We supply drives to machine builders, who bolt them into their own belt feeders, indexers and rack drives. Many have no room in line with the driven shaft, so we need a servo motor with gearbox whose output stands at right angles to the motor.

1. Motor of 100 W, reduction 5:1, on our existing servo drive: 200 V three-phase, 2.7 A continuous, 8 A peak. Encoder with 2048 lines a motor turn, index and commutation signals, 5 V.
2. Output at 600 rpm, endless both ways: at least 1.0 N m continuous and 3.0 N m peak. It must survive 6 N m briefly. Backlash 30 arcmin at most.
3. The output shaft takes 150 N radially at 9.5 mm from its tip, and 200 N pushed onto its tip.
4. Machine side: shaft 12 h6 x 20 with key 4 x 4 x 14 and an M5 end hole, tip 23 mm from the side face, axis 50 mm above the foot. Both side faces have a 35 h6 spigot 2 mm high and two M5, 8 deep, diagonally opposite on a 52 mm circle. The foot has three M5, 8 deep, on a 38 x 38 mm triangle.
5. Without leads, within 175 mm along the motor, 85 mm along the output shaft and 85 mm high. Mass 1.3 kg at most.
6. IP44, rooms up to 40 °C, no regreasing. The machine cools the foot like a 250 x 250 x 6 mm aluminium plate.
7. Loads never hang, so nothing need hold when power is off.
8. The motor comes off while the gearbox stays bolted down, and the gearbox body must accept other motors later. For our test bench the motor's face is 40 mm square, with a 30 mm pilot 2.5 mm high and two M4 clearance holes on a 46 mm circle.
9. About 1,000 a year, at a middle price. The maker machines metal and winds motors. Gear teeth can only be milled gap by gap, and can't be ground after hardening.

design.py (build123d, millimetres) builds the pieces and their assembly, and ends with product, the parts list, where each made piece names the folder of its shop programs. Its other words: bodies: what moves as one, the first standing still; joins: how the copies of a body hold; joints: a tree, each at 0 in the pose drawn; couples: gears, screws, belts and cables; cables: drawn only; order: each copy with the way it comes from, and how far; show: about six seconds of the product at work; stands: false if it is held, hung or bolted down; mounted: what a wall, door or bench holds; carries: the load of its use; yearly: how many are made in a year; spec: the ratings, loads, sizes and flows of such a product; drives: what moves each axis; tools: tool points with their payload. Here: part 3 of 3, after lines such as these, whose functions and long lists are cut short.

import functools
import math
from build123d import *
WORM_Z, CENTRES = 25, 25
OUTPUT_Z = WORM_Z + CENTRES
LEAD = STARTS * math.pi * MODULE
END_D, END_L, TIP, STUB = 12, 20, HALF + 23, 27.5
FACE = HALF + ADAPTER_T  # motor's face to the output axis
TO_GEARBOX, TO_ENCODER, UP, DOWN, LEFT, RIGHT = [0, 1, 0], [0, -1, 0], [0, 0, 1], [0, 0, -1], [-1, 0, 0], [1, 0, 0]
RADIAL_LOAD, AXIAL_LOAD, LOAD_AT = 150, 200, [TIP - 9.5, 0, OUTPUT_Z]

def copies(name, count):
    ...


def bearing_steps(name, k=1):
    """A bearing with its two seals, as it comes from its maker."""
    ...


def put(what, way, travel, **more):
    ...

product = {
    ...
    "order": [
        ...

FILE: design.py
        {"group": "motor", "steps": [
            {"put": ["Motor frame-1"]}, put("Lead bush-1", UP, 6), put("@stator", TO_GEARBOX, 52),
            # The power cores go through the bush, and are soldered to the ring board from the frame's open end.
            put("Toothed washer-1", UP, 3), put("Earth lug-1", UP, 3), put("@Earth screw-1 with washers", UP, 8), put("Cap gasket-1", UP, 6), put("@cap", UP, 6), put(copies("Cap screw", 2), UP, 17),
            put("@flange and rotor", TO_GEARBOX, 75), put(copies("Flange screw", 2), TO_GEARBOX, 13),
            put("@shield", TO_ENCODER, 23), *[put(f"@{screw} with washers", TO_ENCODER, 12) for screw in copies("Shield screw", 2)],
            put("@emitter base", TO_ENCODER, 13), put(copies("Base screw", 2), TO_ENCODER, 20), put("@disc", TO_ENCODER, 13), put("Hub screw-1", UP, 18),
            # With the board on and the rotor held by a current, the base is turned until U, V and W are in phase, and is locked through the board's notches.
            put("@board", TO_ENCODER, 4), put(copies("Board screw", 2), TO_ENCODER, 8), put("Cover gasket-1", TO_ENCODER, 22), put("Board plug-1", TO_ENCODER, 5),
            put("@cover", TO_ENCODER, 24), *[put(f"@{screw} with washers", TO_ENCODER, 42) for screw in copies("Cover screw", 2)],
            put("Encoder grommet-1", UP, 5), put("Lead block-1", UP, 4), put(copies("Block screw", 2), UP, 11),
            # The worm is bonded with retaining compound, home against the rotor's ring: its 570 mm2 bear some 20 N m when hot, and the motor gives 1 at most.
            put("@worm", TO_GEARBOX, 24), put("Adapter-1", TO_GEARBOX, 56)]},
        bearing_steps("Output bearing"), bearing_steps("Output bearing", 2),
        {"group": "wheel shaft", "steps": [
            {"put": ["Output shaft-1"]}, put("Shim-1", RIGHT, 57), put("Key-1", TO_GEARBOX, 5), put("Worm wheel-1", RIGHT, 57), put("Spacer-1", RIGHT, 41)]},
        {"group": "bush", "steps": [{"put": ["Bearing bush-1"]}, put("@Output bearing 2", LEFT, 11)]},
        # Each bearing is pressed into its seat by its outer ring, and is backed by its inner ring as the shaft goes through.
        {"put": ["Gear housing-1"]}, put("@Output bearing 1", RIGHT, 51), put("@wheel shaft", RIGHT, 54), put("@bush", RIGHT, 35), put("Output ring-1", LEFT, 5), put("Output ring-2", RIGHT, 25),
        # The worm is wound into mesh. The gear room's grease isn't drawn
        put("Paper gasket-1", TO_ENCODER, 3), put("@motor", TO_ENCODER, 50, lead=LEAD, at=[0, -FACE, WORM_Z]), put(copies("Motor screw", 2), TO_ENCODER, 110),
        put("Cross screw-1", LEFT, 18), put("Cross screw-2", RIGHT, 18), put("Key-2", TO_GEARBOX, 5),
        put(["Rating label-1", "Disposal label-1"], LEFT, 5), put("Warning label-1", TO_ENCODER, 5), put(["Power plug-1", "Encoder plug-1"], TO_GEARBOX, 10),
    ],
    "show": [{"move": {"output": 90}, "seconds": 0.8}, {"move": {"output": 180}, "seconds": 0.8}, {"move": {"output": -180}, "seconds": 1.6},
             {"move": {"output": 720}, "seconds": 3, "steady": True}],
    "carries": [{"on": ["Output shaft-1"], "newtons": RADIAL_LOAD}],
    "stands": False,
    "mounted": ["Gear housing-1"],
    "spec": {
        "grams": 1150,  # an estimate: gearbox 620, motor about 500, adapter 35
        "volts": 200, "watts": 100, "ip": 44,
        "mates": [["Gear housing-1", "M5"], ["Output shaft-1", "M5"]],
        "loads": [{"on": "Output shaft-1", "newtons": RADIAL_LOAD, "way": DOWN, "at": LOAD_AT}, {"on": "Output shaft-1", "newtons": AXIAL_LOAD, "way": LEFT, "at": [TIP, 0, OUTPUT_Z]},
                  {"joint": "output", "newton_metres": 6}],
    },
}
